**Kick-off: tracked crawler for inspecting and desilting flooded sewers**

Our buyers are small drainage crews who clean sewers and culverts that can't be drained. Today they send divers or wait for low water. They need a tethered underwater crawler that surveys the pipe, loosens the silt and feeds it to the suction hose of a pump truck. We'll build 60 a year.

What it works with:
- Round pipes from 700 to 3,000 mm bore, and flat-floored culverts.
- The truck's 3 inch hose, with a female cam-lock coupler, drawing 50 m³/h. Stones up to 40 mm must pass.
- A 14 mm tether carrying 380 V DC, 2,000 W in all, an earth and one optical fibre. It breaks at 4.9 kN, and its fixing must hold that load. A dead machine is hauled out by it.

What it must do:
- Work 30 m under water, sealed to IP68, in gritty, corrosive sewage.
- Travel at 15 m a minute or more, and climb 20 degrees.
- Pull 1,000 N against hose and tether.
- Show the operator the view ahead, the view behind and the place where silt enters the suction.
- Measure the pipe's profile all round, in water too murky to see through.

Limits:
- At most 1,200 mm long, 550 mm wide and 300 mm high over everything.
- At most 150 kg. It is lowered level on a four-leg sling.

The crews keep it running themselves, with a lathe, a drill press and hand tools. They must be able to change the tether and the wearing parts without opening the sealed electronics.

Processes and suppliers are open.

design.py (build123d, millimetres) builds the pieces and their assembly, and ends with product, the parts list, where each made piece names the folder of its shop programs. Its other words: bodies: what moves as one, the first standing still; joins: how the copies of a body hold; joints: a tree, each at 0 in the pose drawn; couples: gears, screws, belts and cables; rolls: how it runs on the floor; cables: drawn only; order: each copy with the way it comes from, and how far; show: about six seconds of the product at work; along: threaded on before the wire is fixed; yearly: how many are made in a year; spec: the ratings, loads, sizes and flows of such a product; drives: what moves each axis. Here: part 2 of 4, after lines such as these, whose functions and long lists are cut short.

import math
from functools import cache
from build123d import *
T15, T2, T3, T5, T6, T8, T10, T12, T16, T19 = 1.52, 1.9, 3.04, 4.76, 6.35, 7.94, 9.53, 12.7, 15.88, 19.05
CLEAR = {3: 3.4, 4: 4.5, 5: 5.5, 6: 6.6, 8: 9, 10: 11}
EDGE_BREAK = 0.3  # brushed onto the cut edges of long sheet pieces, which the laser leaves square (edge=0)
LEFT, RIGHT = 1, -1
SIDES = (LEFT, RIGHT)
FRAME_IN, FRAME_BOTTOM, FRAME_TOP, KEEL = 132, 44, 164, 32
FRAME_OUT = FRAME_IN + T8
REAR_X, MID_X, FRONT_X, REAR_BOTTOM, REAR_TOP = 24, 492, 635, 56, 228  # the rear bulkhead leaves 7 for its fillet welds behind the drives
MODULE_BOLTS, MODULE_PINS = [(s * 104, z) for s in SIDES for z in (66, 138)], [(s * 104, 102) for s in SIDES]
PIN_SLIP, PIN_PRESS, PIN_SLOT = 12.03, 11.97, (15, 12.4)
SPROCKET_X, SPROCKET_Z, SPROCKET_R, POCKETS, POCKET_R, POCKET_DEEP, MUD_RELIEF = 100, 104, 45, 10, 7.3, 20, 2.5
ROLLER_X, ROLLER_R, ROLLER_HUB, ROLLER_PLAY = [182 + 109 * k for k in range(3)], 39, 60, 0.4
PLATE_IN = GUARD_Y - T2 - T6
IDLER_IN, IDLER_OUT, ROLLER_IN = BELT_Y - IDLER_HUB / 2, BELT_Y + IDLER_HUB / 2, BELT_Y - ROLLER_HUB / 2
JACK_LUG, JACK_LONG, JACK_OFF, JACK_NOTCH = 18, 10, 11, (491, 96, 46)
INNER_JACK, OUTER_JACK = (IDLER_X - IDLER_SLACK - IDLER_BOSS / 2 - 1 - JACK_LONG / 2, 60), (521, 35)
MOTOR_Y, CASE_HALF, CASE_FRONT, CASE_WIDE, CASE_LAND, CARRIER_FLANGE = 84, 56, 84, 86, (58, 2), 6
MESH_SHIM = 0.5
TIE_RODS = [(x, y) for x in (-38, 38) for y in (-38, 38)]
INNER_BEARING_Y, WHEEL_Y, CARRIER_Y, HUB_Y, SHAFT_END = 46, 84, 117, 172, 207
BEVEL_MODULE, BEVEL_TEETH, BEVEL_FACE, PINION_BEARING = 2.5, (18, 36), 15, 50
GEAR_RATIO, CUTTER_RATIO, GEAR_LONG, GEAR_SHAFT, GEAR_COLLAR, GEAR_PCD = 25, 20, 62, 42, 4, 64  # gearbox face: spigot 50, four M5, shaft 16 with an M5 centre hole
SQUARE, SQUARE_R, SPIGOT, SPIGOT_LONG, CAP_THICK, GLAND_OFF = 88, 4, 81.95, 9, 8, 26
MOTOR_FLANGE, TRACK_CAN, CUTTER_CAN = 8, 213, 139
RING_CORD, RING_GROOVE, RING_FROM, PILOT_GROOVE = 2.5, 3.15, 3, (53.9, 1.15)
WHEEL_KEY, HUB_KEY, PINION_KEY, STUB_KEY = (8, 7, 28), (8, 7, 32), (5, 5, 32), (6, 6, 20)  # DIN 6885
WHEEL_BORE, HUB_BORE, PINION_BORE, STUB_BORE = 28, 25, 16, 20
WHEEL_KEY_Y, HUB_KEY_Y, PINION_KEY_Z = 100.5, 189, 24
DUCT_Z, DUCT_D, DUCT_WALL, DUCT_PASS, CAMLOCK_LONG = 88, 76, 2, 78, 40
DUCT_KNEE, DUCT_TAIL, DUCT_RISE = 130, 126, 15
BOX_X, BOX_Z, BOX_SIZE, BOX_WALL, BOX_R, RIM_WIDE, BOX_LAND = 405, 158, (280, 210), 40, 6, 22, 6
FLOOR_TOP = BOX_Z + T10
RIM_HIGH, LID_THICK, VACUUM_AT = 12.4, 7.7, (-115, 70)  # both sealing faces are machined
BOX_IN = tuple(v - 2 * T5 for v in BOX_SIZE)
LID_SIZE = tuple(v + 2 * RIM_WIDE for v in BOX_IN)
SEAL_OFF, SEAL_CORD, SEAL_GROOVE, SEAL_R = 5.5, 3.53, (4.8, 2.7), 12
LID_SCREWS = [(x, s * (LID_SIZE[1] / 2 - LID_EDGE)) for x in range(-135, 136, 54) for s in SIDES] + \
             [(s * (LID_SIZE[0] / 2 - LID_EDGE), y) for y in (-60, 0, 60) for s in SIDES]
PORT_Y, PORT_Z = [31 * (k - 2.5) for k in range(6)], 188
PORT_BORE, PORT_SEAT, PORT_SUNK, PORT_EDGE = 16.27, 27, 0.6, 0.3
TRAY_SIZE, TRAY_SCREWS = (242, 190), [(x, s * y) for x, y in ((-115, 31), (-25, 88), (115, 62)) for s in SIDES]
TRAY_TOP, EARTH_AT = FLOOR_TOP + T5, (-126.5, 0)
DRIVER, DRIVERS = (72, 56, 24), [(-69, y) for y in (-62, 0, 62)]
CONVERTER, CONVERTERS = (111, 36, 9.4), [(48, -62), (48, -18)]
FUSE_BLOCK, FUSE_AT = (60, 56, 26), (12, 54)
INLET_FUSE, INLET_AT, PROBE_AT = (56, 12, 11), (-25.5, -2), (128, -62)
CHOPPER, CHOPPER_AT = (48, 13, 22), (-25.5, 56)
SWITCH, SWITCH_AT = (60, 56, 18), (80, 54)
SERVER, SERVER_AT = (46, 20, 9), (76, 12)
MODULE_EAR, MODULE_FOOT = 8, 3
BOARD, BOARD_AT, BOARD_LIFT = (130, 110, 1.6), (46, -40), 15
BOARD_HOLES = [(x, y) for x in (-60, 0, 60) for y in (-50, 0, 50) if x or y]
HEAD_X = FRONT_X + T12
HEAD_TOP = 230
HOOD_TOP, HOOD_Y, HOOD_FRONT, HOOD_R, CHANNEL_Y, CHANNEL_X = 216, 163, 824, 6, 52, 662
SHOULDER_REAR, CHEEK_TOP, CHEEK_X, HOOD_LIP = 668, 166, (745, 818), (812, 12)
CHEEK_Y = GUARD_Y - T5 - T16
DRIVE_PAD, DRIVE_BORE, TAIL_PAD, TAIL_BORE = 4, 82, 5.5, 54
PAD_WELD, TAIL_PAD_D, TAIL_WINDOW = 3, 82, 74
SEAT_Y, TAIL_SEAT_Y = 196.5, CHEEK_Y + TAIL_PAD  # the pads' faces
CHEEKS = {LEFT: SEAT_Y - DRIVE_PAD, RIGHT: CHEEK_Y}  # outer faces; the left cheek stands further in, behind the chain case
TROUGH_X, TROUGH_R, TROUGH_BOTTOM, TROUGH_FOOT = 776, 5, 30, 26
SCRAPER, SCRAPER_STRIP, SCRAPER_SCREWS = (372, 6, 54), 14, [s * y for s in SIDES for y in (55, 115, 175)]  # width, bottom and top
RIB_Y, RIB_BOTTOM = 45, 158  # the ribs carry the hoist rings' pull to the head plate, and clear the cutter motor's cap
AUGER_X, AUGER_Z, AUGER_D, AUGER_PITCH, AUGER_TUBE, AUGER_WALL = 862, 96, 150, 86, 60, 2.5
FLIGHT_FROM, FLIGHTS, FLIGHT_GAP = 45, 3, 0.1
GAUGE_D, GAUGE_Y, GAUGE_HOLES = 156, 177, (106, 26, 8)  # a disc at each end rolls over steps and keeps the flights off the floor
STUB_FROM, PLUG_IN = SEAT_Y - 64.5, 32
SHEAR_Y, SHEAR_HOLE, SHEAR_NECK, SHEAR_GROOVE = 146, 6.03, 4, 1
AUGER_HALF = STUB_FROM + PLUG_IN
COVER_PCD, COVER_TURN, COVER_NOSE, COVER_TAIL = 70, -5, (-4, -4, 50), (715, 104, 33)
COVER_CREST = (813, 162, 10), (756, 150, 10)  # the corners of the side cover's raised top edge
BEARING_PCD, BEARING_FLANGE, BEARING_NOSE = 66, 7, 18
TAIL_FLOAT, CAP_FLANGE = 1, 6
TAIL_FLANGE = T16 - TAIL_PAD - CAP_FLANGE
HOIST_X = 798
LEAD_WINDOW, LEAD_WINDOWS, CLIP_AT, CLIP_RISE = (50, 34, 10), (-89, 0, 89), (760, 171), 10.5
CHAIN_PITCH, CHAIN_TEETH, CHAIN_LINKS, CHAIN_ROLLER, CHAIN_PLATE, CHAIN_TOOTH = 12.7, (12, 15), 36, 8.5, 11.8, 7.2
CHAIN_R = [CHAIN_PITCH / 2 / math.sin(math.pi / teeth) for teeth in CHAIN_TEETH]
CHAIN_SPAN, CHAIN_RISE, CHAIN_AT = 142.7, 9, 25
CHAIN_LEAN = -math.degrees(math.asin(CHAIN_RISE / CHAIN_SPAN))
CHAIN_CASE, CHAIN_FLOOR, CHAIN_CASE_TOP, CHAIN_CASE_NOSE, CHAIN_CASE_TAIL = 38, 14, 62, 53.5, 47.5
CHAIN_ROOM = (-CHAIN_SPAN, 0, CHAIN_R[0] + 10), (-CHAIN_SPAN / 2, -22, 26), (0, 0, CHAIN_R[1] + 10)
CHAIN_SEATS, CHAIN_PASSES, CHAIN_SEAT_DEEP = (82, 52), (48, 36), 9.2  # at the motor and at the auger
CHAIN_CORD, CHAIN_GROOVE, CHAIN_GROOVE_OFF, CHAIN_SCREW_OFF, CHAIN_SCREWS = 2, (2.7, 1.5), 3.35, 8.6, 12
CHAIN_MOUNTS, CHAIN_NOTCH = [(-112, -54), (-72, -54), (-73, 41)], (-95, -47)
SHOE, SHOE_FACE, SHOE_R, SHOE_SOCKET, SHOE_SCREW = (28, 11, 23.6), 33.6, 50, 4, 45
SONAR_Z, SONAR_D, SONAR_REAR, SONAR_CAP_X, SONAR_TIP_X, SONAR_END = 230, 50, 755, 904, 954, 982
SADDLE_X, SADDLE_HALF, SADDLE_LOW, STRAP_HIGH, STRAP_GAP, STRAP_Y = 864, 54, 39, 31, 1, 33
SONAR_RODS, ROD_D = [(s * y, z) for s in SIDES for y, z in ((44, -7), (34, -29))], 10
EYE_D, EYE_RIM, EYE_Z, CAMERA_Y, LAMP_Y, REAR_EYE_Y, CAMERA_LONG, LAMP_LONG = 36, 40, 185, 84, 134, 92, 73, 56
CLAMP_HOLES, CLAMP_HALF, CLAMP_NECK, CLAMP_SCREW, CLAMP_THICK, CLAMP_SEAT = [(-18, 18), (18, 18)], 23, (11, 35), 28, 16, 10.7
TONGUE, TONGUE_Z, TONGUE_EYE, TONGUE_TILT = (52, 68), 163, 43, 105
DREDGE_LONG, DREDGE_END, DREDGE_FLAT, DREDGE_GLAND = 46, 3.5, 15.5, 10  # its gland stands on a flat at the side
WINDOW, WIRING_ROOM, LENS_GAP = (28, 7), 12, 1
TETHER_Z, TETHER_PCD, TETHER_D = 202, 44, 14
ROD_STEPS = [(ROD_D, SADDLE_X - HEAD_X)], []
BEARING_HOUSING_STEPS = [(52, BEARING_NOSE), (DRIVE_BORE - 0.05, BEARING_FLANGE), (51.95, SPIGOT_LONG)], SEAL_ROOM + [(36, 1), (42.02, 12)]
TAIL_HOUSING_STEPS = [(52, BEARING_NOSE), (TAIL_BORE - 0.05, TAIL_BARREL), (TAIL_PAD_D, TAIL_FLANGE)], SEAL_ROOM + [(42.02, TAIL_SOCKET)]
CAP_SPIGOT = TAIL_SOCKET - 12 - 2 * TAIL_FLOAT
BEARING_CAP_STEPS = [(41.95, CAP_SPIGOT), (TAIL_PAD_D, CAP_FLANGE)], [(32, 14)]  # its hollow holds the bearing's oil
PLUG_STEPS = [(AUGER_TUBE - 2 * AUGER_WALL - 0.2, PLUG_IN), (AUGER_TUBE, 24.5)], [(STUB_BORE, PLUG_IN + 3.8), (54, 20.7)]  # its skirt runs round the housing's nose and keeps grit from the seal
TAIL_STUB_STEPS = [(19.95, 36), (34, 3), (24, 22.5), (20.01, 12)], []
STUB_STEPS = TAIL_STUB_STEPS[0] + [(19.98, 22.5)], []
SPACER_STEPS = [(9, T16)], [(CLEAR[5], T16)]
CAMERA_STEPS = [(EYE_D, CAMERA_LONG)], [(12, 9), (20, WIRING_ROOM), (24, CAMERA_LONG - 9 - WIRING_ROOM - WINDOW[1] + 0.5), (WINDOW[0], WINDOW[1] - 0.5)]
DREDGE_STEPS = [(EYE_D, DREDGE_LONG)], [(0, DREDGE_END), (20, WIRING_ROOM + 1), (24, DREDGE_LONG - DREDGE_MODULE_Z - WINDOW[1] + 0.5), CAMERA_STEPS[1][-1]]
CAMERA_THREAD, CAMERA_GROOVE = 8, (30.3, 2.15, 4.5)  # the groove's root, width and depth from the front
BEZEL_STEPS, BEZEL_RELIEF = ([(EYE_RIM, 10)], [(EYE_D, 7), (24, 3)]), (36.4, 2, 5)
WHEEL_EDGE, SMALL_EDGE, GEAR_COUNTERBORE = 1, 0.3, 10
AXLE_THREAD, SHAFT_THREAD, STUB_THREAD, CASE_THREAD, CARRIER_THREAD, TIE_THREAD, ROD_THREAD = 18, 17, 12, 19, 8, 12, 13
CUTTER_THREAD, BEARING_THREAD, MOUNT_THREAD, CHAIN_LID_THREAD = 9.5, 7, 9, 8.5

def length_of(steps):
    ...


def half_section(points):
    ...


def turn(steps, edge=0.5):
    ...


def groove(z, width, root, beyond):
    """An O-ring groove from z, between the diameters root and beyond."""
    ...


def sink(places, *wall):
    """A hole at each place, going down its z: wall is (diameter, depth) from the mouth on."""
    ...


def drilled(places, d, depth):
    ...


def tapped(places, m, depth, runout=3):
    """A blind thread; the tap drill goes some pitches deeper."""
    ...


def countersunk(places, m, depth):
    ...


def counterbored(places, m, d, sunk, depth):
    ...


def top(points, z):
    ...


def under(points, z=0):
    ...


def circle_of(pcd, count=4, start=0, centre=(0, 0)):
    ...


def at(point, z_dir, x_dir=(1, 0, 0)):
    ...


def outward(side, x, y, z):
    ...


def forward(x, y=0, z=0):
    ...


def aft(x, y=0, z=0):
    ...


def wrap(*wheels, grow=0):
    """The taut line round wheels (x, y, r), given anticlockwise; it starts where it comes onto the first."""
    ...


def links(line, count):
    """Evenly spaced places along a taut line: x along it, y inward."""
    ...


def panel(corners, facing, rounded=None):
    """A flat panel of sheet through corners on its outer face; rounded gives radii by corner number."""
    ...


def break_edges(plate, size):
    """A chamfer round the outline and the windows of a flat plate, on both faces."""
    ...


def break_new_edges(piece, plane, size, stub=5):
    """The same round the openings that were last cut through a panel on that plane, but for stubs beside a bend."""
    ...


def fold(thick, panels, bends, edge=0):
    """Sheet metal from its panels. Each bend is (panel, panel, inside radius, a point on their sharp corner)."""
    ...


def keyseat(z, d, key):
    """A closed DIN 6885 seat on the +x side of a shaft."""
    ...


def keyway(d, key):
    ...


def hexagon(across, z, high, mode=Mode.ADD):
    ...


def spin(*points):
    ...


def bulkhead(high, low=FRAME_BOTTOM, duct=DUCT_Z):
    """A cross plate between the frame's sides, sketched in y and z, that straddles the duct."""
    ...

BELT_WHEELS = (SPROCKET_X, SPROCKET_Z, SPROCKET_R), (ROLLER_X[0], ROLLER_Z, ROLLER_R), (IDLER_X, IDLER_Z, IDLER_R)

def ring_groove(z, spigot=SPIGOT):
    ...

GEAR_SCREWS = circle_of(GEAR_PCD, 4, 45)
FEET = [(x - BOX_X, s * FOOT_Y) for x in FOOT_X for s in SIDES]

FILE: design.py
def make_housing_floor():
    with BuildPart() as floor:
        with BuildSketch():
            RectangleRounded(*(v + 2 * BOX_LAND for v in BOX_SIZE), 12)
            with Locations(*[(x - math.copysign(15, x), y) for x, y in FEET]):
                SlotCenterToCenter(30, 26)
        extrude(amount=T10)
        drilled(top(FEET, T10), CLEAR[6], T10)
        tapped(top(TRAY_SCREWS, T10), 3, 6, 2)
        tapped(top([EARTH_AT], T10), 4, 5.4, 2)
    return floor.part


def make_housing_wall():
    """Half of the wall: one end, with six connector ports, and half of each side."""
    x, y = (v / 2 for v in BOX_SIZE)
    upright = lambda a, b, facing: panel([(*a, 0), (*b, 0), (*b, BOX_WALL), (*a, BOX_WALL)], facing)
    with BuildPart() as wall:
        fold(T5, [upright((x, -y), (x, y), (1, 0, 0)), *(upright((x, s * y), (0, s * y), (0, s, 0)) for s in SIDES)],
             [(0, 1, BOX_R, (x, y, 0)), (0, 2, BOX_R, (x, -y, 0))])
        sink([forward(x, port, PORT_Z - FLOOR_TOP) for port in PORT_Y], (PORT_SEAT, 0), (PORT_SEAT, PORT_SUNK),
             (PORT_BORE + 2 * PORT_EDGE, PORT_SUNK), (PORT_BORE, PORT_SUNK + PORT_EDGE), (PORT_BORE, T5))
    return wall.part


def seal_track(grow):
    return (*(v + 2 * (SEAL_OFF + grow) for v in BOX_IN), SEAL_R + grow)


def make_housing_rim():
    with BuildPart() as rim:
        with BuildSketch():
            RectangleRounded(*LID_SIZE, 16)
            RectangleRounded(*BOX_IN, BOX_R, mode=Mode.SUBTRACT)
        extrude(amount=RIM_HIGH)
        with BuildSketch(Plane.XY.offset(RIM_HIGH)):
            RectangleRounded(*seal_track(SEAL_GROOVE[0] / 2))
            RectangleRounded(*seal_track(-SEAL_GROOVE[0] / 2), mode=Mode.SUBTRACT)
        extrude(amount=-SEAL_GROOVE[1], mode=Mode.SUBTRACT)
        drilled(top(LID_SCREWS, RIM_HIGH), 5, RIM_HIGH)
    return rim.part


def make_housing_lid():
    with BuildPart() as lid:
        with BuildSketch():
            RectangleRounded(*LID_SIZE, 16)
        extrude(amount=LID_THICK)
        drilled(top(LID_SCREWS, LID_THICK), CLEAR[5], LID_THICK)
        drilled(top([VACUUM_AT], LID_THICK), 10, LID_THICK)  # vacuum test port
    return lid.part


def ears(size, centre=(0, 0)):
    return [(centre[0] + s * (size[0] - MODULE_EAR) / 2, centre[1]) for s in SIDES]


MODULE_SCREWS = [p for size, places in ((DRIVER, DRIVERS), (CONVERTER, CONVERTERS), (FUSE_BLOCK, [FUSE_AT]), (SWITCH, [SWITCH_AT]), (SERVER, [SERVER_AT])) for c in places for p in ears(size, c)]
MODULE_SCREWS += [(x, y + along) for size, (x, y) in ((INLET_FUSE, INLET_AT), (CHOPPER, CHOPPER_AT)) for along, _ in ears(size)]
BOARD_POSTS = [(BOARD_AT[0] + x, BOARD_AT[1] + y) for x, y in BOARD_HOLES]


def make_board_tray():
    with BuildPart() as tray:
        with BuildSketch():
            RectangleRounded(*TRAY_SIZE, 6)
        extrude(amount=T5)
        drilled(top(TRAY_SCREWS, T5), CLEAR[3], T5)
        drilled(top(MODULE_SCREWS + BOARD_POSTS, T5), 3, T5)
    return tray.part


def make_controller_board():
    with BuildPart() as board:
        with BuildSketch():
            Rectangle(*BOARD[:2])
        extrude(amount=BOARD[2])
        drilled(top(BOARD_HOLES, BOARD[2]), 3.2, BOARD[2])
    return board.part


# ---------------------------------------------------------------- cutter head

AUGER_AT = (AUGER_X, AUGER_Z)
COVER_SCREWS, CAP_SCREWS = circle_of(COVER_PCD, 4, COVER_TURN, AUGER_AT), circle_of(BEARING_PCD)
TAIL_SCREW = COVER_TAIL[:2]
COVER_WHEELS = COVER_TAIL, (AUGER_X + COVER_NOSE[0], AUGER_Z + COVER_NOSE[1], COVER_NOSE[2])
CHEEK_WHEELS = *COVER_WHEELS, (*AUGER_AT, TAIL_PAD_D / 2 + PAD_WELD + 5)
SHOULDER_FALL = math.atan2(HOOD_TOP - CHEEK_TOP, CHEEK_Y - HOOD_Y)
SHOULDER_SHARE = {s: (y - HOOD_Y) / (CHEEK_Y - HOOD_Y) for s, y in CHEEKS.items()}
CHAIN_FRAME = outward(LEFT, AUGER_X, SEAT_Y, AUGER_Z) * Rot(0, 0, -CHAIN_LEAN)


def cheek_top(side):
    """The rear and the front end of the fold between shoulder and cheek, as (x, z)."""
    share = SHOULDER_SHARE[side]
    return [(a + (b - a) * share, HOOD_TOP + (CHEEK_TOP - HOOD_TOP) * share) for a, b in zip((SHOULDER_REAR, HOOD_FRONT), CHEEK_X)]


def on_shoulder(side, x):
    """The middle of the hood's sloping shoulder."""
    return at((x, side * (HOOD_Y + CHEEKS[side]) / 2, (HOOD_TOP + cheek_top(side)[0][1]) / 2), (0, side * math.sin(SHOULDER_FALL), math.cos(SHOULDER_FALL)))


def beside_case(x, y):
    """A point of the chain case as (x, z) on the left cheek."""
    point = (CHAIN_FRAME * Pos(x, y)).position
    return point.X, point.Z


def make_hood(edge=EDGE_BREAK):
    """Roof, shoulders and cheeks in one fold; the sonar lies in the channel between its two halves."""
    half = [(CHANNEL_X, CHANNEL_Y), (HOOD_FRONT, CHANNEL_Y), (HOOD_FRONT, HOOD_Y), (SHOULDER_REAR, HOOD_Y), (HEAD_X, FRAME_IN)]
    roof = half + [(x, -y) for x, y in half[::-1]]
    panels, bends = [panel([(x, y, HOOD_TOP) for x, y in roof], (0, 0, 1), {0: 8, 1: 6, 8: 6, 9: 8})], []
    with BuildSketch(Plane.XZ) as right:
        add(Face(wrap(*CHEEK_WHEELS, grow=-1)))
        Polygon(TAIL_SCREW, AUGER_AT, (AUGER_X - 6, 130), *cheek_top(RIGHT)[::-1], (TAIL_SCREW[0] - 6, 130), align=None)
    # The left cheek is notched round the cutter motor
    with BuildSketch(Plane.XZ) as left:
        add(Face(wrap((*beside_case(CHAIN_NOTCH[0] + 9, 44), 8), (*AUGER_AT, CHAIN_CASE_NOSE))))
        Polygon(beside_case(CHAIN_NOTCH[0], 44), AUGER_AT, beside_case(10, -50), *cheek_top(LEFT)[::-1], beside_case(-130, CHAIN_NOTCH[1]), beside_case(*CHAIN_NOTCH), align=None)
    for s, cheek in zip(SIDES, (left, right)):
        side, crease = Pos(0, s * CHEEKS[s], 0) * cheek.sketch.faces()[0], [(x, s * CHEEKS[s], z) for x, z in cheek_top(s)]
        panels += [panel([(SHOULDER_REAR, s * HOOD_Y, HOOD_TOP), (HOOD_FRONT, s * HOOD_Y, HOOD_TOP), *crease[::-1]], (0, s, 1)), side if side.normal_at().Y * s > 0 else -side]
        bends += [(0, len(panels) - 2, HOOD_R, (HOOD_FRONT, s * HOOD_Y, HOOD_TOP)), (len(panels) - 2, len(panels) - 1, HOOD_R, crease[0])]
    on_cheek = lambda s, *points: [outward(s, x, CHEEKS[s], z) for x, z in points]
    with BuildPart() as hood:
        fold(T5, panels, bends, edge)
        drilled([on_shoulder(s, HOIST_X) for s in SIDES], CLEAR[10], T5)
        drilled(on_cheek(RIGHT, TAIL_SCREW), 4, T5)
        # Windows behind the pads, and screw holes for the chain case and the lead's clip
        for s, window in ((RIGHT, TAIL_WINDOW), (LEFT, DRIVE_BORE + 6)):
            drilled(on_cheek(s, AUGER_AT), window, T5)
            break_new_edges(hood, Plane.XZ, edge)
        drilled([CHAIN_FRAME * p for p in top(CHAIN_MOUNTS, -DRIVE_PAD)], CLEAR[6], T5)
        drilled(on_cheek(LEFT, CLIP_AT), 4, T5)
    return hood.part


def pad_bore(d, thick):
    sink([Pos(0, 0, thick)], (d + 1, 0), (d, 0.5), (d, thick))


def make_drive_pad():
    """The chain case's seat; its bore pilots the driven bearing's housing."""
    (tail_x, crown), _, (_, keel) = CHAIN_MOUNTS
    back, land = CHAIN_NOTCH[0] + PAD_WELD + 9, 7
    with BuildPart() as pad:
        with BuildSketch():
            add(Face(wrap((back, crown, land), (-40, crown, land), (0, 0, CHAIN_CASE_NOSE - PAD_WELD - 0.5), (back, keel + 1, land))))
            with Locations(((tail_x + back) / 2, crown)):
                SlotCenterToCenter(back - tail_x, 2 * land)
        extrude(amount=DRIVE_PAD)
        pad_bore(DRIVE_BORE, DRIVE_PAD)
        drilled(top(CHAIN_MOUNTS, DRIVE_PAD), CLEAR[6], DRIVE_PAD)
    return pad.part


def make_tail_pad():
    """The tail housing's seat and pilot."""
    with BuildPart() as pad:
        with BuildSketch():
            Circle(TAIL_PAD_D / 2)
        extrude(amount=TAIL_PAD)
        pad_bore(TAIL_BORE, TAIL_PAD)
        drilled(top(CAP_SCREWS, TAIL_PAD), 5, TAIL_PAD)
    return pad.part


def make_hood_lip(side):
    """It stiffens the front edge of a shoulder, beside the hoist ring."""
    with BuildPart() as lip:
        Box(HOOD_LIP[1], (CHEEKS[side] - HOOD_Y) / math.cos(SHOULDER_FALL) - 2 * HOOD_R, T5, align=(Align.MIN, Align.CENTER, Align.MIN))
    return lip.part


def make_head_plate():
    # The module face: four bolts, two pins and windows for the leads
    with BuildPart() as plate:
        with BuildSketch():
            add(bulkhead(HEAD_TOP))
            with Locations(*[(y, EYE_Z) for y in LEAD_WINDOWS]):
                RectangleRounded(*LEAD_WINDOW, mode=Mode.SUBTRACT)
        extrude(amount=T12)
        drilled(top(MODULE_BOLTS, T12), 10, T12)
        drilled(top(MODULE_PINS, T12), PIN_PRESS, T12)
        drilled(top([(y, SONAR_Z + z) for y, z in SONAR_RODS], T12), CLEAR[5], T12)
    return plate.part


def make_head_rib():
    with BuildPart() as rib:
        with BuildSketch() as outline:
            with Locations((HEAD_X, RIB_BOTTOM)):
                Rectangle(TROUGH_X - HEAD_X, HOOD_TOP - T5 - RIB_BOTTOM, align=Align.MIN)
            chamfer(outline.vertices().group_by(Axis.Y)[-1], 6)
        extrude(amount=T12)
    return rib.part


def make_trough(edge=EDGE_BREAK):
    # The wall behind the auger, with the suction mouth, a foot folded back and a tongue for the dredge camera
    inset = T5 * math.tan(SHOULDER_FALL / 2), T5 * math.tan(math.pi / 4 - SHOULDER_FALL / 2)
    ends, foot, (wide, high), tilt = [s * (CHEEKS[s] - T5) for s in SIDES], TROUGH_BOTTOM + T5, TONGUE, math.radians(TONGUE_TILT)
    across = lambda ys, near, far: [(x, y, z) for (x, z), pair in ((near, ys), (far, ys[::-1])) for y in pair]
    panels = [panel(across(ends, (TROUGH_X, foot), (TROUGH_X, TONGUE_Z)), (-1, 0, 0)),
              panel(across(ends, (TROUGH_X, foot), (TROUGH_X - TROUGH_FOOT, foot)), (0, 0, 1), {2: 10, 3: 10}),
              panel(across([wide / 2, -wide / 2], (TROUGH_X, TONGUE_Z), (TROUGH_X + high * math.sin(tilt), TONGUE_Z + high * math.cos(tilt))), (0, 0, 1), {2: 5, 3: 5})]
    root = TONGUE_Z - (TROUGH_R + T5) * math.tan(tilt / 2) - 1  # just under the tongue's bend
    with BuildPart() as trough:
        fold(T5, panels, [(0, 1, TROUGH_R, (TROUGH_X, 0, foot)), (0, 2, TROUGH_R, (TROUGH_X, 0, TONGUE_Z))], edge)
        for s in SIDES:
            wing = [(CHEEKS[s] - T5, root), (CHEEKS[s] - T5, cheek_top(s)[0][1] - inset[1]), (HOOD_Y - inset[0], HOOD_TOP - T5), (CHANNEL_Y, HOOD_TOP - T5),
                    (CHANNEL_Y, SONAR_Z - SADDLE_LOW), (wide / 2 + T5, SONAR_Z - SADDLE_LOW), (wide / 2 + T5, root)]
            extrude(panel([(TROUGH_X, s * y, z) for y, z in wing], (1, 0, 0), {1: HOOD_R, 2: HOOD_R, 4: 6, 5: 6}), amount=T5)
        with BuildSketch(Plane.YZ.offset(TROUGH_X)):
            with Locations(*[(s * (wide + T5) / 2, root) for s in SIDES]):
                SlotCenterToCenter(T5, T5, rotation=90)  # bend reliefs
        extrude(amount=T5, mode=Mode.SUBTRACT)
        drilled([aft(TROUGH_X, 0, DUCT_Z)], DUCT_PASS, T5)
        drilled([aft(TROUGH_X, y, SCRAPER_Z) for y in SCRAPER_SCREWS], 5, T5)
        for clamp in FRONT_CLAMPS:
            drilled([clamp * p for p in under([(0, 0)], CLAMP_THICK)], EYE_RIM + 1, T5)
            drilled([clamp * p for p in under(CLAMP_HOLES, CLAMP_THICK)], 4, T5)
    return trough.part


SCRAPER_Z = SCRAPER[2] - SCRAPER_STRIP / 2


def scraper_bar(bar, bottom, thick, edge=0):
    """A bar along the foot of the trough, sketched in y and z, that leaves the mouth free."""
    with BuildSketch() as outline:
        with Locations((0, bottom)):
            RectangleRounded(SCRAPER[0], SCRAPER[2] - bottom, 3, align=(Align.CENTER, Align.MIN))
        with Locations((0, DUCT_Z)):
            Circle(DUCT_PASS / 2, mode=Mode.SUBTRACT)
    extrude(outline.sketch, amount=thick)
    break_edges(bar, edge)
    drilled(top([(y, SCRAPER_Z) for y in SCRAPER_SCREWS], thick), CLEAR[5], thick)


def make_scraper():
    # A rubber lip, which folds over joints and stones
    with BuildPart() as scraper:
        scraper_bar(scraper, SCRAPER[1], T5)
    return scraper.part


def make_scraper_strip(edge=EDGE_BREAK):
    with BuildPart() as strip:
        scraper_bar(strip, SCRAPER[2] - SCRAPER_STRIP, T3, edge)
    return strip.part


def make_side_cover():
    with BuildPart() as cover:
        extrude(Face(wrap(*COVER_WHEELS, *COVER_CREST)), amount=T5)
        drilled(top(COVER_SCREWS, T5), CLEAR[5], T5)
        drilled(top([TAIL_SCREW], T5), CLEAR[4] + 0.5, T5)
    return cover.part


def make_cover_ring():
    """It fills the gap behind the side cover, round the tail housing, and holds the tail screw's spacer."""
    relief, bore = TAIL_PAD_D + 2 * PAD_WELD + 1, TAIL_PAD_D + 0.6
    with BuildPart() as ring:
        with BuildSketch():
            add(Face(wrap(*CHEEK_WHEELS, grow=-0.5)))
            add(Face(wrap((750, 102, 24), (784, 99, 27))), mode=Mode.SUBTRACT)
        extrude(amount=T16)
        sink(under([AUGER_AT]), (relief, 0), (relief, PAD_WELD + 1), (bore, PAD_WELD + 1), (bore, T16))
        drilled(top([TAIL_SCREW], T16), SPACER_STEPS[0][0][0] + 0.4, T16)
    return ring.part


def make_cover_spacer():
    with BuildPart() as spacer:
        turn(SPACER_STEPS, SMALL_EDGE)
    return spacer.part


# ---------------------------------------------------------------- chain case and auger bearings

CHAIN_AXES = (-CHAIN_SPAN, 0), (0, 0)
CHAIN_RODS = [(x - CHAIN_SPAN, y) for x, y in TIE_RODS]
CHAIN_LID_SCREWS = [(p.position.X, p.position.Y) for p in links(wrap(*CHAIN_ROOM, grow=CHAIN_SCREW_OFF), CHAIN_SCREWS)]
SHOE_Z = (CHAIN_FLOOR + CHAIN_CASE) / 2
TENSIONER, FILLER = at((-CHAIN_SPAN / 2, -CHAIN_CASE_TOP, SHOE_Z), (0, -1, 0)), aft(-CHAIN_SPAN - CHAIN_CASE_TAIL, 0, SHOE_Z - 4)


def chain_outline(grow=0):
    corner, crown = CHAIN_CASE_TAIL - 8, 9 - CHAIN_CASE_TOP
    return wrap((-CHAIN_SPAN - corner, corner, 8), (-CHAIN_SPAN - corner, -corner, 8), (CHAIN_MOUNTS[0][0], crown, 9), (-40, crown, 9), (0, 0, CHAIN_CASE_NOSE), grow=grow)


def make_chain_case():
    """It carries the cutter motor and the driven bearing, and is filled with oil."""
    wide, deep = CHAIN_GROOVE
    with BuildPart() as case:
        extrude(Face(chain_outline()), amount=CHAIN_CASE)
        with BuildSketch(Plane.XY.offset(CHAIN_CASE)):
            add(Face(wrap(*CHAIN_ROOM)))
        extrude(amount=CHAIN_FLOOR - CHAIN_CASE, mode=Mode.SUBTRACT)
        with BuildSketch(Plane.XY.offset(CHAIN_CASE)):
            add(Face(wrap(*CHAIN_ROOM, grow=CHAIN_GROOVE_OFF + wide / 2)))
            add(Face(wrap(*CHAIN_ROOM, grow=CHAIN_GROOVE_OFF - wide / 2)), mode=Mode.SUBTRACT)
        extrude(amount=-deep, mode=Mode.SUBTRACT)
        for axis, seat, passage in zip(CHAIN_AXES, CHAIN_SEATS, CHAIN_PASSES):
            sink(under([axis]), (seat + 1, 0), (seat, 0.5), (seat, CHAIN_SEAT_DEEP), (passage, CHAIN_SEAT_DEEP), (passage, CHAIN_FLOOR))
        tapped(under(CHAIN_RODS), 6, CUTTER_THREAD, 2)
        tapped(under(circle_of(BEARING_PCD, 4, 45)), 5, BEARING_THREAD, 2)
        tapped(under(CHAIN_MOUNTS), 6, MOUNT_THREAD, 2)
        tapped(top(CHAIN_LID_SCREWS, CHAIN_CASE), 4, CHAIN_LID_THREAD)
        drilled([TENSIONER], 8, 16)
        drilled([FILLER], 10, 16)
    return case.part


def make_chain_lid():
    with BuildPart() as lid:
        extrude(Face(chain_outline()), amount=T3)
        drilled(top(CHAIN_LID_SCREWS, T3), CLEAR[4], T3)
    return lid.part


def make_chain_shoe():
    """A screw sets it on the chain's slack run; the case's floor and lid guide it."""
    long, high, wide = SHOE
    with BuildPart() as shoe:
        with BuildSketch():
            with Locations((0, -SHOE_R)):
                Circle(SHOE_R)
            Rectangle(long, high, align=(Align.CENTER, Align.MAX), mode=Mode.INTERSECT)
        extrude(amount=wide / 2, both=True)
        drilled([at((0, -high, 0), (0, -1, 0))], 8.2, SHOE_SOCKET)
    return shoe.part


def make_bearing_housing():
    """A face seal sits in its nose, and the bearing runs in oil behind it."""
    with BuildPart() as housing:
        turn(BEARING_HOUSING_STEPS)
        ring_groove(length_of(BEARING_HOUSING_STEPS) - RING_FROM - RING_GROOVE, CHAIN_SEATS[1])
        countersunk(under(circle_of(BEARING_PCD, 4, 45), BEARING_NOSE), 5, BEARING_FLANGE)
    return housing.part


def make_tail_housing():
    """It goes in from outside, through the bore of its pad."""
    with BuildPart() as housing:
        turn(TAIL_HOUSING_STEPS)
        drilled(top(CAP_SCREWS, length_of(TAIL_HOUSING_STEPS)), CLEAR[5], TAIL_FLANGE)
    return housing.part


def make_bearing_cap():
    face = CAP_SPIGOT + CAP_FLANGE
    with BuildPart() as cap:
        turn(BEARING_CAP_STEPS)
        ring_groove(CAP_SPIGOT - RING_FROM - RING_GROOVE, BEARING_CAP_STEPS[0][0][0])
        countersunk(top(CAP_SCREWS, face), 5, CAP_FLANGE)
        drilled(top(circle_of(COVER_PCD, 4, 45), face), 5, CAP_FLANGE)
    return cap.part


# ---------------------------------------------------------------- auger

def shear_hole(z):
    drilled([forward(AUGER_TUBE, 0, z)], SHEAR_HOLE, 2 * AUGER_TUBE)


def make_auger_tube():
    with BuildPart() as tube:
        with BuildSketch():
            Circle(AUGER_TUBE / 2)
            Circle(AUGER_TUBE / 2 - AUGER_WALL, mode=Mode.SUBTRACT)
        extrude(amount=AUGER_HALF, both=True)
        for s in SIDES:
            shear_hole(s * SHEAR_Y)
    return tube.part


def make_auger_plug():
    with BuildPart() as plug:
        turn(PLUG_STEPS)
        shear_hole(SHEAR_Y - STUB_FROM)
    return plug.part


def make_gauge_disc():
    pcd, hole, count = GAUGE_HOLES
    with BuildPart() as disc:
        with BuildSketch():
            Circle(GAUGE_D / 2)
            Circle(AUGER_TUBE / 2 + 0.15, mode=Mode.SUBTRACT)
        extrude(amount=T5)
        drilled(top(circle_of(pcd, count), T5), hole, T5)
    return disc.part


def screw_section(corners, hand, turns, start=0):
    """A section (r, z) screwed round the auger's axis."""
    path = Edge.make_helix(AUGER_PITCH, AUGER_PITCH * turns, AUGER_D / 2, lefthand=hand == RIGHT)
    return Pos(0, 0, AUGER_PITCH * start) * Rot(0, 0, hand * 360 * start) * Solid.sweep(half_section(corners), path, is_frenet=True)


def flight_faces(*radii):
    """(r, z) along the upper face of a flight, whose plate lies steeper toward the tube."""
    return [(r, T5 / 2 * math.hypot(1, AUGER_PITCH / (math.tau * r))) for r in radii]


def make_flight(side):
    """Half a turn: right-handed on the left, so that both sides feed the middle."""
    upper = flight_faces(AUGER_TUBE / 2 + 0.1, AUGER_D / 2)
    with BuildPart() as flight:
        add(screw_section(upper + [(r, -z) for r, z in upper[::-1]], side, (180 - FLIGHT_GAP) / 360))
    return flight.part


STUB_KEY_Y = SEAT_Y + 19.7

def make_stub_shaft():
    # A necked bolt in double shear ties it to the auger, and gives before the keys or the chain
    with BuildPart() as stub:
        turn(STUB_STEPS)
        keyseat(STUB_KEY_Y - STUB_FROM, STUB_BORE, STUB_KEY)
        tapped([Pos(0, 0, length_of(STUB_STEPS))], 6, STUB_THREAD)
        shear_hole(SHEAR_Y - STUB_FROM)
    return stub.part


def make_tail_stub():
    with BuildPart() as stub:
        turn(TAIL_STUB_STEPS)
        shear_hole(SHEAR_Y - STUB_FROM)
    return stub.part


# ---------------------------------------------------------------- sonar carrier

def make_sonar_rod():
    with BuildPart() as rod:
        turn(ROD_STEPS)
        tapped([Pos(0, 0, SADDLE_X - HEAD_X), Rot(180, 0, 0)], 5, ROD_THREAD)
    return rod.part


def strap_screws(y):
    return [at((s * STRAP_Y, y, T19 / 2), (0, 1, 0)) for s in SIDES]


def make_sonar_saddle():
    with BuildPart() as saddle:
        with BuildSketch() as outline:
            Rectangle(2 * SADDLE_HALF, SADDLE_LOW, align=(Align.CENTER, Align.MAX))
            fillet(outline.vertices().group_by(Axis.Y)[0], 24)
            Circle(SONAR_D / 2, mode=Mode.SUBTRACT)
        extrude(amount=T19)
        drilled(top(SONAR_RODS, T19), CLEAR[5], T19)
        tapped(strap_screws(0), 4, 10)
    return saddle.part


STRAP_SEAT, STRAP_BORE = 9, 8


def make_sonar_strap():
    with BuildPart() as strap:
        with BuildSketch():
            with BuildLine():
                Polyline((-SADDLE_HALF, 5), (-SADDLE_HALF, STRAP_GAP), (SADDLE_HALF, STRAP_GAP), (SADDLE_HALF, 5))
                ThreePointArc((SADDLE_HALF, 5), (0, STRAP_HIGH), (-SADDLE_HALF, 5))
            make_face()
            Circle(SONAR_D / 2, mode=Mode.SUBTRACT)
        extrude(amount=T19)
        counterbored(strap_screws(STRAP_HIGH), 4, STRAP_BORE, STRAP_HIGH - STRAP_SEAT, STRAP_HIGH)
    return strap.part


def camera_barrel(steps):
    root, wide, deep = CAMERA_GROOVE
    turn(steps, SMALL_EDGE)
    groove(length_of(steps) - deep, wide, root, WINDOW[0] - 2)


def make_camera_body():
    with BuildPart() as body:
        camera_barrel(CAMERA_STEPS)
    return body.part


DREDGE_PORT = at((0, -DREDGE_FLAT, DREDGE_GLAND), (0, -1, 0))


def make_dredge_camera_body():
    with BuildPart() as body:
        camera_barrel(DREDGE_STEPS)
        with Locations(DREDGE_PORT):
            Box(EYE_D, 2 * DREDGE_GLAND, EYE_D, align=(Align.CENTER, Align.CENTER, Align.MIN), mode=Mode.SUBTRACT)
        drilled([DREDGE_PORT], 12, DREDGE_FLAT)
    return body.part


def make_camera_bezel():
    with BuildPart() as bezel:
        turn(BEZEL_STEPS)
        root, wide, z = BEZEL_RELIEF
        groove(z, wide, root, EYE_D - 2)
    return bezel.part


def make_eye_clamp():
    """A slit collar that holds a camera or a lamp; the rim bears on a shoulder."""
    with BuildPart() as clamp:
        with BuildSketch():
            Circle(CLAMP_HALF)
            with Locations((0, CLAMP_HALF / 2 - 2)):
                RectangleRounded(2 * CLAMP_HALF, CLAMP_HALF + 5, 4)
            with Locations((0, -CLAMP_NECK[1] / 2)):
                RectangleRounded(2 * CLAMP_NECK[0], CLAMP_NECK[1], 2)
            Circle(EYE_D / 2 + 0.05, mode=Mode.SUBTRACT)
            Rectangle(2, CLAMP_NECK[1], align=(Align.CENTER, Align.MAX), mode=Mode.SUBTRACT)
        extrude(amount=CLAMP_THICK)
        drilled([Pos(0, 0, CLAMP_THICK)], EYE_RIM + 0.6, CLAMP_THICK - CLAMP_SEAT)
        drilled(top(CLAMP_HOLES, CLAMP_THICK), CLEAR[4], CLAMP_THICK)
        drilled([forward(CLAMP_NECK[0], -CLAMP_SCREW, CLAMP_SEAT / 2)], CLEAR[4], 2 * CLAMP_NECK[0])
    return clamp.part


# ---------------------------------------------------------------- standard parts

KEY_SIZE = {3: 2.5, 4: 3, 5: 4, 6: 5, 8: 6, 10: 8}
SPANNER = {3: 5.5, 4: 7, 5: 8, 6: 10, 8: 13, 10: 16, 16: 20}


def shank(m, length):
    return [(0, -length), (m / 2 - 0.4, -length), (m / 2, 0.4 - length)]


@cache
def make_cap_screw(m, length):
    head = {3: 5.5, 4: 7, 5: 8.5, 6: 10, 8: 13, 10: 16}[m] / 2
    with BuildPart() as screw:
        spin(*shank(m, length), (m / 2, 0), (head, 0), (head, 0.9 * m), (head - 0.1 * m, m), (0, m))
        hexagon(KEY_SIZE[m], m, -0.55 * m, Mode.SUBTRACT)
    return screw.part


@cache
def make_button_screw(m, length):
    head = {4: 7.6, 5: 9.5, 6: 10.5}[m] / 2
    with BuildPart() as screw:
        spin(*shank(m, length), (m / 2, 0), (head, 0), (head, 0.1 * m), (0.75 * m, 0.36 * m), (0.4 * m, 0.55 * m), (0, 0.55 * m))
        hexagon(KEY_SIZE[m - 1], 0.55 * m, -0.33 * m, Mode.SUBTRACT)
    return screw.part


@cache
def make_flat_screw(m, length):
    with BuildPart() as screw:
        spin(*shank(m, length), (m / 2, -0.62 * m), (1.12 * m, 0), (0, 0))
        hexagon({4: 2.5, 5: 3, 6: 4, 8: 5}[m], 0, -0.44 * m, Mode.SUBTRACT)
    return screw.part


def make_hex_bolt(m, length):
    with BuildPart() as bolt:
        spin(*shank(m, length), (m / 2, 0), (0, 0))
        hexagon(SPANNER[m], 0, 0.66 * m)
    return bolt.part


SHEAR_LONG = 70


def make_shear_bolt():
    with BuildPart() as bolt:
        add(make_cap_screw(6, SHEAR_LONG))
        with BuildSketch(Plane.XZ):
            with Locations(*[(SHEAR_NECK / 2 + 1.5, (s * STUB_BORE - AUGER_TUBE) / 2) for s in SIDES]):
                SlotOverall(3, SHEAR_GROOVE)
        revolve(axis=Axis.Z, mode=Mode.SUBTRACT)
    return bolt.part


def make_rod(m, length):
    with BuildPart() as rod:
        spin(*shank(m, length), (m / 2, 0), (0, 0))
    return rod.part


def make_nut(m, high, collar=0):
    with BuildPart() as nut:
        hexagon(SPANNER[m], 0, high)
        if collar:
            spin((0, high), (0.47 * SPANNER[m], high), (0.4 * SPANNER[m], high + collar), (0, high + collar))
        Hole(m / 2)
    return nut.part


def make_weld_nut():
    with BuildPart() as nut:
        hexagon(9, 0, 3.5)
        Hole(2)
    return nut.part


def make_ring(bore, outside, high):
    with BuildPart() as ring:
        spin((bore / 2, 0), (outside / 2, 0), (outside / 2, high), (bore / 2, high))
    return ring.part


def make_races(bore, outside, wide):
    land, rib = round(0.68 * bore + 0.32 * outside, 1) / 2, 0.8

    def raceway(gap):
        flanks = wide / 3 + gap, 2 * wide / 3 - gap
        return [(land + gap, 0), (land + gap, flanks[0]), *((land - rib + gap, z) for z in flanks), (land + gap, flanks[1]), (land + gap, wide)]

    with BuildPart() as inner:
        spin((bore / 2, 0), *raceway(0), (bore / 2, wide))
    with BuildPart() as outer:
        spin((outside / 2, 0), *raceway(0.1), (outside / 2, wide))
    return inner.part, outer.part


def make_dowel(d, length):
    with BuildPart() as dowel:
        turn(([(d, length)], []), 0.1 * d)
    return dowel.part


def make_o_ring(bore, cord):
    with BuildPart() as ring:
        Torus((bore + cord) / 2, cord / 2)
    return ring.part


def cord_ring(path, cord):
    with BuildSketch(Plane(path @ 0, z_dir=path % 0)) as section:
        Circle(cord / 2)
    sweep(section.sketch, path)


def make_lid_seal():
    with BuildPart() as seal:
        with BuildSketch(mode=Mode.PRIVATE) as track:
            RectangleRounded(*seal_track((SEAL_CORD - SEAL_GROOVE[0]) / 2))
        cord_ring(track.sketch.wires()[0], SEAL_CORD)
    return seal.part


def make_chain_seal():
    with BuildPart() as seal:
        cord_ring(wrap(*CHAIN_ROOM, grow=CHAIN_GROOVE_OFF + (CHAIN_CORD - CHAIN_GROOVE[0]) / 2), CHAIN_CORD)
    return seal.part


def make_key(key):
    """It lies along z, with its bottom at x = 0."""
    with BuildPart() as part:
        with BuildSketch(Plane.YZ):
            SlotOverall(key[2], key[0], rotation=90)
        extrude(amount=key[1])
    return part.part


def make_gland(m):
    across, dome, high, cable = {12: (15, 8.4, 22, 6.5), 16: (19, 10.6, 25, 10)}[m]
    with BuildPart() as gland:
        spin((0, -8), (m / 2, -8), (m / 2, 5.5), (dome, 5.5), (dome, high - 6), (0.72 * dome, high), (0, high))
        hexagon(across, 0, 3.5)
        Hole(cable / 2)
    return gland.part


def make_screw_plug():
    with BuildPart() as plug:
        spin(*shank(10, 8), (5, 0), (0, 0))
        hexagon(5, 0, -4, Mode.SUBTRACT)
    return plug.part


def make_ring_terminal():
    with BuildPart() as terminal:
        with BuildSketch():
            Circle(4)
            Rectangle(4, 14, align=(Align.CENTER, Align.MAX))
            Circle(2.15, mode=Mode.SUBTRACT)
        extrude(amount=1)
        with BuildSketch(Plane.XZ.offset(7)):
            with Locations((0, 2.3)):
                Circle(2.2)
        extrude(amount=7)
    return terminal.part


def make_edge_grommet():
    with BuildPart() as grommet:
        with BuildSketch(Plane.XY.offset(-2)):
            RectangleRounded(*(v + 6 for v in LEAD_WINDOW[:2]), LEAD_WINDOW[2] + 3)
            RectangleRounded(*(v - 4 for v in LEAD_WINDOW[:2]), LEAD_WINDOW[2] - 2, mode=Mode.SUBTRACT)
        extrude(amount=T12 + 4)
        with BuildSketch():
            Rectangle(2 * LEAD_WINDOW[0], 2 * LEAD_WINDOW[1])
            RectangleRounded(*LEAD_WINDOW, mode=Mode.SUBTRACT)
        extrude(amount=T12, mode=Mode.SUBTRACT)
    return grommet.part


def make_lead_clip():
    with BuildPart() as clip:
        with BuildSketch(Plane.YZ):
            with Locations((CLIP_RISE, 5.5)):
                Circle(5.5)
            with Locations((-4.5, 0)):
                Rectangle(CLIP_RISE + 4.5, 1.5, align=Align.MIN)
            with Locations((CLIP_RISE, 5.5)):
                Circle(3.95, mode=Mode.SUBTRACT)
        extrude(amount=6, both=True)
        drilled([Pos(0, 0, 1.5)], CLEAR[4], 1.5)
    return clip.part


def make_leak_probe():
    with BuildPart() as probe:
        Box(6, 12, 3, align=(Align.CENTER, Align.CENTER, Align.MIN))
    return probe.part


def make_post():
    with BuildPart() as post:
        hexagon(5.5, 0, BOARD_LIFT)
        spin(*shank(3, 4), (1.5, 0), (0, 0))
        drilled([Pos(0, 0, BOARD_LIFT)], 3, 7)
    return post.part


# ---------------------------------------------------------------- bought units, their insides

def make_planetary_case():
    with BuildPart() as case:
        spin((7, -GEAR_LONG), (40, -GEAR_LONG), (40, -1), (39, 0), (25, 0), (25, 3), (10.1, 3), (10.1, -22), (33, -22), (33, -56), (7, -56))
        drilled(top(GEAR_SCREWS, 0), 5, 11)
    return case.part


GEAR_THREAD = 14


def make_planetary_carrier():
    with BuildPart() as carrier:
        spin((0, -34), (7, -34), (7, -55), (32, -55), (32, -22.1), (10, -22.1), (10, GEAR_COLLAR), (8, GEAR_COLLAR), (8, GEAR_SHAFT - 0.5), (7.5, GEAR_SHAFT), (0, GEAR_SHAFT))
        keyseat(PINION_KEY_Z, PINION_BORE, PINION_KEY)
        tapped([Pos(0, 0, GEAR_SHAFT)], 5, GEAR_THREAD)
    return carrier.part


def make_stator(length):
    with BuildPart() as stator:
        spin((6.1, 0), (6.1, -10), (23, -10), (23, 8 - length), (6.1, 8 - length), (6.1, -length), (38, -length), (40, 2 - length), (40, 0))
    return stator.part


def make_rotor(length):
    with BuildPart() as rotor:
        spin((0, 1 - length), (6, 1 - length), (6, 8.1 - length), (22.4, 8.1 - length), (22.4, -10.1), (6, -10.1), (6, 27), (0, 27))
    return rotor.part


def make_encoder():
    with BuildPart() as encoder:
        spin((0, -14), (18, -14), (20, -12), (20, 0), (0, 0))
    return encoder.part


def bevel_teeth(teeth, mate, blank):
    """A bevel gear about z with its apex at the origin; blank gives the (r, z) corners behind the teeth."""
    cone, pitch = math.atan2(teeth, mate), BEVEL_MODULE * teeth / 2
    toe = 1 - BEVEL_FACE * math.sin(cone) / pitch
    heel = lambda h: Vector(pitch + h * math.cos(cone), 0, BEVEL_MODULE * mate / 2 - h * math.sin(cone))
    tip, root = heel(0.9 * BEVEL_MODULE), heel(-1.8 * BEVEL_MODULE)
    spin(*((p.X, p.Z) for p in (root * toe, tip * toe, tip, root)), *blank)
    flank = [(-1.25, 0.4), (0, 0.92), (1.2, 1.55)]  # height and half width of the gap, in modules
    gap = [heel(h * BEVEL_MODULE) + Vector(0, s * w * BEVEL_MODULE, 0) for s in SIDES for h, w in flank[::s]]
    with PolarLocations(0, teeth):
        add(Solid.make_loft([Wire.make_polygon([p * f for p in gap]) for f in (toe - 0.03, 1.03)], True), mode=Mode.SUBTRACT)


def make_bevel_wheel():
    front, back = WHEEL_Y - MOTOR_Y, CARRIER_Y - MOTOR_Y
    with BuildPart() as wheel:
        bevel_teeth(*BEVEL_TEETH[::-1], [(40, back - 2), (16.5, back - 2), (16.5, back), (WHEEL_BORE / 2, back), (WHEEL_BORE / 2, front), (21, front), (21, 19)])
        keyway(WHEEL_BORE, WHEEL_KEY)
    return wheel.part


GEAR_X = SPROCKET_X + CASE_FRONT + MOTOR_FLANGE + SPIGOT_LONG
GEAR_WASHER = GEAR_SHAFT + 0.5  # from the gearbox's face to the washer that holds a hub on its shaft


def make_bevel_pinion():
    """Its hub runs in a bearing of its own, which takes the tooth load off the gearbox."""
    face, seat = GEAR_X - SPROCKET_X, PINION_BEARING + 24
    back, washer = face - GEAR_COLLAR - MESH_SHIM, face - GEAR_WASHER
    with BuildPart() as pinion:
        bevel_teeth(*BEVEL_TEETH, [(18, PINION_BEARING), (15.005, PINION_BEARING), (15.005, seat), (14, seat), (14, back), (8, back), (8, washer), (10, washer), (10, 33)])
        keyway(PINION_BORE, PINION_KEY)
    return pinion.part


CHAIN_WHEELS = [(*axis, r) for axis, r in zip(CHAIN_AXES, CHAIN_R)]
CHAIN_HUB = 32  # both hubs end this far out from the case's seat


def chain_teeth(k):
    """The toothed plate of the motor's (0) or the auger's (1) sprocket; z = 0 is the case's seat."""
    with BuildSketch(Plane.XY.offset(CHAIN_AT - CHAIN_TOOTH / 2)) as plate:
        Circle(CHAIN_R[k] + 2.5)
        with PolarLocations(CHAIN_R[k], CHAIN_TEETH[k]):
            Circle(CHAIN_ROLLER / 2 + 0.45, mode=Mode.SUBTRACT)
            Polygon((0, -4.6), (4, -6.6), (4, 6.6), (0, 4.6), align=None, mode=Mode.SUBTRACT)
    extrude(plate.sketch, amount=CHAIN_TOOTH)


def make_motor_sprocket():
    """Its hub runs in a bearing in the motor's flange, which takes the chain's pull off the gearbox."""
    back, washer = (z - MOTOR_FLANGE - SPIGOT_LONG for z in (GEAR_COLLAR, GEAR_WASHER))
    with BuildPart() as sprocket:
        chain_teeth(0)
        spin((0, back), (14, back), (14, 0), (15.005, 0), (15.005, SPIGOT_LONG), (17, SPIGOT_LONG), (17, CHAIN_HUB), (0, CHAIN_HUB))
        sink([Pos(0, 0, CHAIN_HUB)], (20, 0), (20, CHAIN_HUB - washer), (PINION_BORE, CHAIN_HUB - washer), (PINION_BORE, CHAIN_HUB - back))
        keyway(PINION_BORE, PINION_KEY)
    return sprocket.part


def make_auger_sprocket():
    with BuildPart() as sprocket:
        chain_teeth(1)
        spin((0, SPIGOT_LONG), (13.5, SPIGOT_LONG), (13.5, SPIGOT_LONG + 0.5), (17, SPIGOT_LONG + 0.5), (17, CHAIN_HUB), (0, CHAIN_HUB))
        Hole(STUB_BORE / 2)
        keyway(STUB_BORE, STUB_KEY)
    return sprocket.part


def make_chain():
    with BuildPart() as chain:
        with BuildSketch(Plane.XY.offset(3.9), Plane.XY.offset(-7.3)):
            add(Face(wrap(*CHAIN_WHEELS, grow=CHAIN_PLATE / 2)))
            add(Face(wrap(*CHAIN_WHEELS, grow=-CHAIN_PLATE / 2)), mode=Mode.SUBTRACT)
        extrude(amount=3.4)
        with Locations(*links(wrap(*CHAIN_WHEELS), CHAIN_LINKS)):
            Cylinder(CHAIN_ROLLER / 2, 14)
    return chain.part


def make_camlock():
    with BuildPart() as adapter:
        spin((36, 0), (42, 0), (42, 4), (45.75, 7), (45.75, 12), (41.5, 16), (41.5, 24), (45.75, 28), (45.75, CAMLOCK_LONG - 3), (43, CAMLOCK_LONG), (36, CAMLOCK_LONG))
    return adapter.part


def make_boot():
    with BuildPart() as boot:
        spin((14, 0), (18, 0), (18, 14), (11, 44), (7.2, 44), (7.2, 12), (14, 12))
    return boot.part


def make_module(size):
    """A potted module with a screw ear at each end."""
    with BuildPart() as module:
        Box(size[0], size[1], MODULE_FOOT, align=(Align.CENTER, Align.CENTER, Align.MIN))
        Box(size[0] - 2 * MODULE_EAR, size[1], size[2], align=(Align.CENTER, Align.CENTER, Align.MIN))
        chamfer(module.edges().group_by(Axis.Z)[-1], 1)
        drilled(top(ears(size), MODULE_FOOT), CLEAR[3], MODULE_FOOT)
    return module.part


PORT_STEM, PLUG_END = 11, 50
PORT_RING, PORT_GROOVE = (18, 2), (23.2, 1.5)  # bore and cord; outer diameter and depth


def port_stem():
    """A threaded stem under a round flange, with a face groove for the O-ring, and a hexagon."""
    spin(*shank(16, PORT_STEM), (8, 0), (PORT_SEAT / 2 - 0.5, 0), (PORT_SEAT / 2 - 0.5, 3), (0, 3))
    hexagon(20, 3, 4.5)
    groove(0, PORT_GROOVE[1], PORT_RING[0], PORT_GROOVE[0])


def make_connector():
    with BuildPart() as connector:
        port_stem()
        spin((0, 3), (7.5, 3), (7.5, 20), (0, 20))
    return connector.part


TETHER_BARREL = 14


def make_tether_connector():
    with BuildPart() as connector:
        spin((0, -TETHER_BARREL), (10.95, -TETHER_BARREL), (10.95, 0), (12.5, 0), (12.5, 6), (7.5, 6), (7.5, 20), (0, 20))
    return connector.part


def make_lead_plug():
    with BuildPart() as plug:
        spin((7.5, 8), (10.5, 8), (10.5, 26), (9, 28), (9, 36), (7.5, PLUG_END), (0, PLUG_END), (0, 20), (7.5, 20))
    return plug.part


def make_depth_sensor():
    with BuildPart() as sensor:
        port_stem()
        spin((0, 3), (8, 3), (8, 14), (2, 14), (2, 10), (0, 10))
    return sensor.part


def make_hoist_ring():
    with BuildPart() as ring:
        spin(*shank(10, 16), (5, 0), (17, 0), (17, 9), (14, 13), (0, 13))
        hexagon(16, 13, 6)
        lean = Plane((0, 0, 7), (-math.cos(0.45), 0, math.sin(0.45)), (math.sin(0.45), 0, math.cos(0.45)))
        cord_ring(lean * wrap((4, 0, 13), (44, 0, 13)), 7)
    return ring.part


SONAR_PLUG = 58


def make_sonar_body():
    long = SONAR_CAP_X - SONAR_REAR
    with BuildPart() as body:
        spin((0, 36), (SONAR_D / 2, 36), (SONAR_D / 2, long - 3), (22, long), (0, long))
    return body.part


def make_sonar_end():
    with BuildPart() as end:
        spin((0, 0), (7.5, 0), (7.5, -12), (0, -12))
        spin((0, 0), (17, 0), (22, 6), (22, 36), (0, 36))
    return end.part


def make_sonar_plug():
    with BuildPart() as plug:
        spin((7.5, 0), (11, 0), (11, 24), (9, 27), (9, SONAR_PLUG - 10), (6, SONAR_PLUG), (0, SONAR_PLUG), (0, 12), (7.5, 12))
    return plug.part


def make_sonar_cap():
    long = SONAR_TIP_X - SONAR_CAP_X
    with BuildPart() as cap:
        spin((0, 0), (22, 0), (21, long - 3), (18, long), (4.05, long), (4.05, long - 22), (9, long - 22), (9, long - 30), (0, long - 30))
    return cap.part


def make_sonar_transducer():
    long = SONAR_END - SONAR_TIP_X
    with BuildPart() as head:
        spin((0, -29), (8.5, -29), (8.5, -22.1), (4, -22.1), (4, 0.3), (8, 0.3), (8, 6), (13.5, 7), (13.5, long - 2), (11.5, long), (0, long))
        drilled([at((0, 14, 17), (0, 1, 0))], 15, 3.5)  # the acoustic face
    return head.part


def make_camera_module():
    long = CAMERA_STEPS[1][2][1] - LENS_GAP
    with BuildPart() as module:
        spin((0, 0), (11.9, 0), (11.9, long - 16), (7, long - 16), (7, long - 5), (9, long - 5), (9, long), (0, long))
    return module.part


DREDGE_SOCKET = 3  # half the width of the socket on the module's back


def make_dredge_camera_module():
    long = DREDGE_STEPS[1][2][1] - LENS_GAP
    with BuildPart() as module:
        spin((0, 0), (11.9, 0), (11.9, long - 12), (7, long - 12), (7, long - 5), (9, long - 5), (9, long), (0, long))
        Box(4 * DREDGE_SOCKET, 2 * DREDGE_SOCKET, WIRING_ROOM - 2, align=(Align.CENTER, Align.CENTER, Align.MAX))
    return module.part


def make_window():
    with BuildPart() as window:
        turn(([(WINDOW[0] - 0.1, WINDOW[1])], []), 0.4)
    return window.part


def make_lamp():
    with BuildPart() as lamp:
        spin((0, -14), (5, -14), (7, 0), (EYE_D / 2 - 2, 0), (EYE_D / 2, 2), (EYE_D / 2, LAMP_LONG - 10), (EYE_RIM / 2, LAMP_LONG - 10), (EYE_RIM / 2, LAMP_LONG), (15, LAMP_LONG), (15, LAMP_LONG - 3), (0, LAMP_LONG - 3))
    return lamp.part


def make_lamp_lens():
    with BuildPart() as lens:
        spin((0, 0), (15, 0), (15, 2), (0, 2.8))
    return lens.part


# ---------------------------------------------------------------- places

def heading(point, centre):
    return math.degrees(math.atan2(point.Y - centre[1], point.X - centre[0]))


def shaft_at(side, y, angle=0):
    """On a track's output shaft; angle is measured from +x up toward +z."""
    return outward(side, SPROCKET_X, y, SPROCKET_Z) * Rot(0, 0, -side * angle)


def motor_at(side, x):
    """On a track motor's axis, looking toward the gear case."""
    return aft(x, side * MOTOR_Y, SPROCKET_Z)


def cutter_at(z, angle=0):
    """On the cutter motor's axis, z out from the chain case's seat."""
    return CHAIN_FRAME * Pos(*CHAIN_AXES[0], z) * Rot(0, 0, angle)


def auger_at(side, y, angle=0):
    return outward(side, AUGER_X, y, AUGER_Z) * Rot(0, 0, -side * angle)


def seated_roller(k):
    """The angle of a chain roller that is seated in the motor's (0) or the auger's (1) sprocket."""
    rollers = sorted((p.position for p in links(wrap(*CHAIN_WHEELS), CHAIN_LINKS)), key=lambda p: p.X)
    return heading(rollers[-k], CHAIN_AXES[k])


SPROCKET_TURN = heading(wrap(*BELT_WHEELS) @ 0, (SPROCKET_X, SPROCKET_Z))
WHEEL_TURN = SPROCKET_TURN % (360 / BEVEL_TEETH[1])
PINION_TURN = {s: 180 / BEVEL_TEETH[0] + s * 2 * WHEEL_TURN for s in SIDES}
AUGER_TURN = CHAIN_LEAN - seated_roller(1) + 360 / CHAIN_TEETH[1]  # the shear bolts stand between the flights
CAN_X = SPROCKET_X + CASE_FRONT + MOTOR_FLANGE
CAP_X = CAN_X + TRACK_CAN
RING_MID = RING_FROM + RING_GROOVE / 2
TRACK_ROD, CUTTER_ROD = 245, 168
BOX = Pos(BOX_X, 0, 0)
# Each motor unit: its gearbox face with the shaft along z; each cap: its spigot's end with z outward
GEARS = [motor_at(s, GEAR_X) for s in SIDES] + [cutter_at(-MOTOR_FLANGE - SPIGOT_LONG)]
CAPS = [forward(CAP_X - SPIGOT_LONG, s * MOTOR_Y, SPROCKET_Z) for s in SIDES] + [cutter_at(SPIGOT_LONG - MOTOR_FLANGE - CUTTER_CAN) * Rot(180, 0, 0)]
PINIONS = [forward(SPROCKET_X, s * MOTOR_Y, SPROCKET_Z) * Rot(0, 0, PINION_TURN[s]) for s in SIDES]
CARRIERS = [p * Pos(0, 0, GEAR_X - SPROCKET_X) * Rot(180, 0, 0) for p in PINIONS] + [GEARS[2] * Rot(0, 0, seated_roller(0))]
JACKS = [(s, y, *jack) for y, jack in ((FRAME_OUT + JACK_OFF, INNER_JACK), (PLATE_IN - JACK_OFF, OUTER_JACK)) for s in SIDES]
ROLLER_END = ROLLER_IN + ROLLER_HUB + ROLLER_PLAY
# Each auger bearing: the plane of the chain case's seat, or its mirror image, with z outward
SEATS = [CHAIN_FRAME, auger_at(RIGHT, SEAT_Y, COVER_TURN + 45)]
NOSE_Z, AUGER_BEARING_Z, AUGER_SEAL_Z = -BEARING_FLANGE - BEARING_NOSE, SPIGOT_LONG - 12, -13.5
TAIL_CAP = SEATS[1] * Pos(0, 0, AUGER_BEARING_Z + 12 + TAIL_FLOAT)
DUCT_RISES = aft(DUCT_KNEE, 0, DUCT_Z) * Rot(-DUCT_RISE, 0, 0)
CAMLOCK = DUCT_RISES * Pos(0, 0, DUCT_TAIL) * Rot(DUCT_RISE, 0, 0)
ANCHOR, TETHER_PORT = aft(REAR_X + T12, 0, TETHER_Z), forward(REAR_X + T12, 0, TETHER_Z)
# Ports: the front wall from right to left, then the rear wall; the last takes the depth sensor
PORT_X = BOX_SIZE[0] / 2 - PORT_SUNK
PORTS = [forward(BOX_X + PORT_X, y, PORT_Z) for y in PORT_Y] + [aft(BOX_X - PORT_X, PORT_Y[k], PORT_Z) for k in (0, 1, 2, 4, 5, 3)]
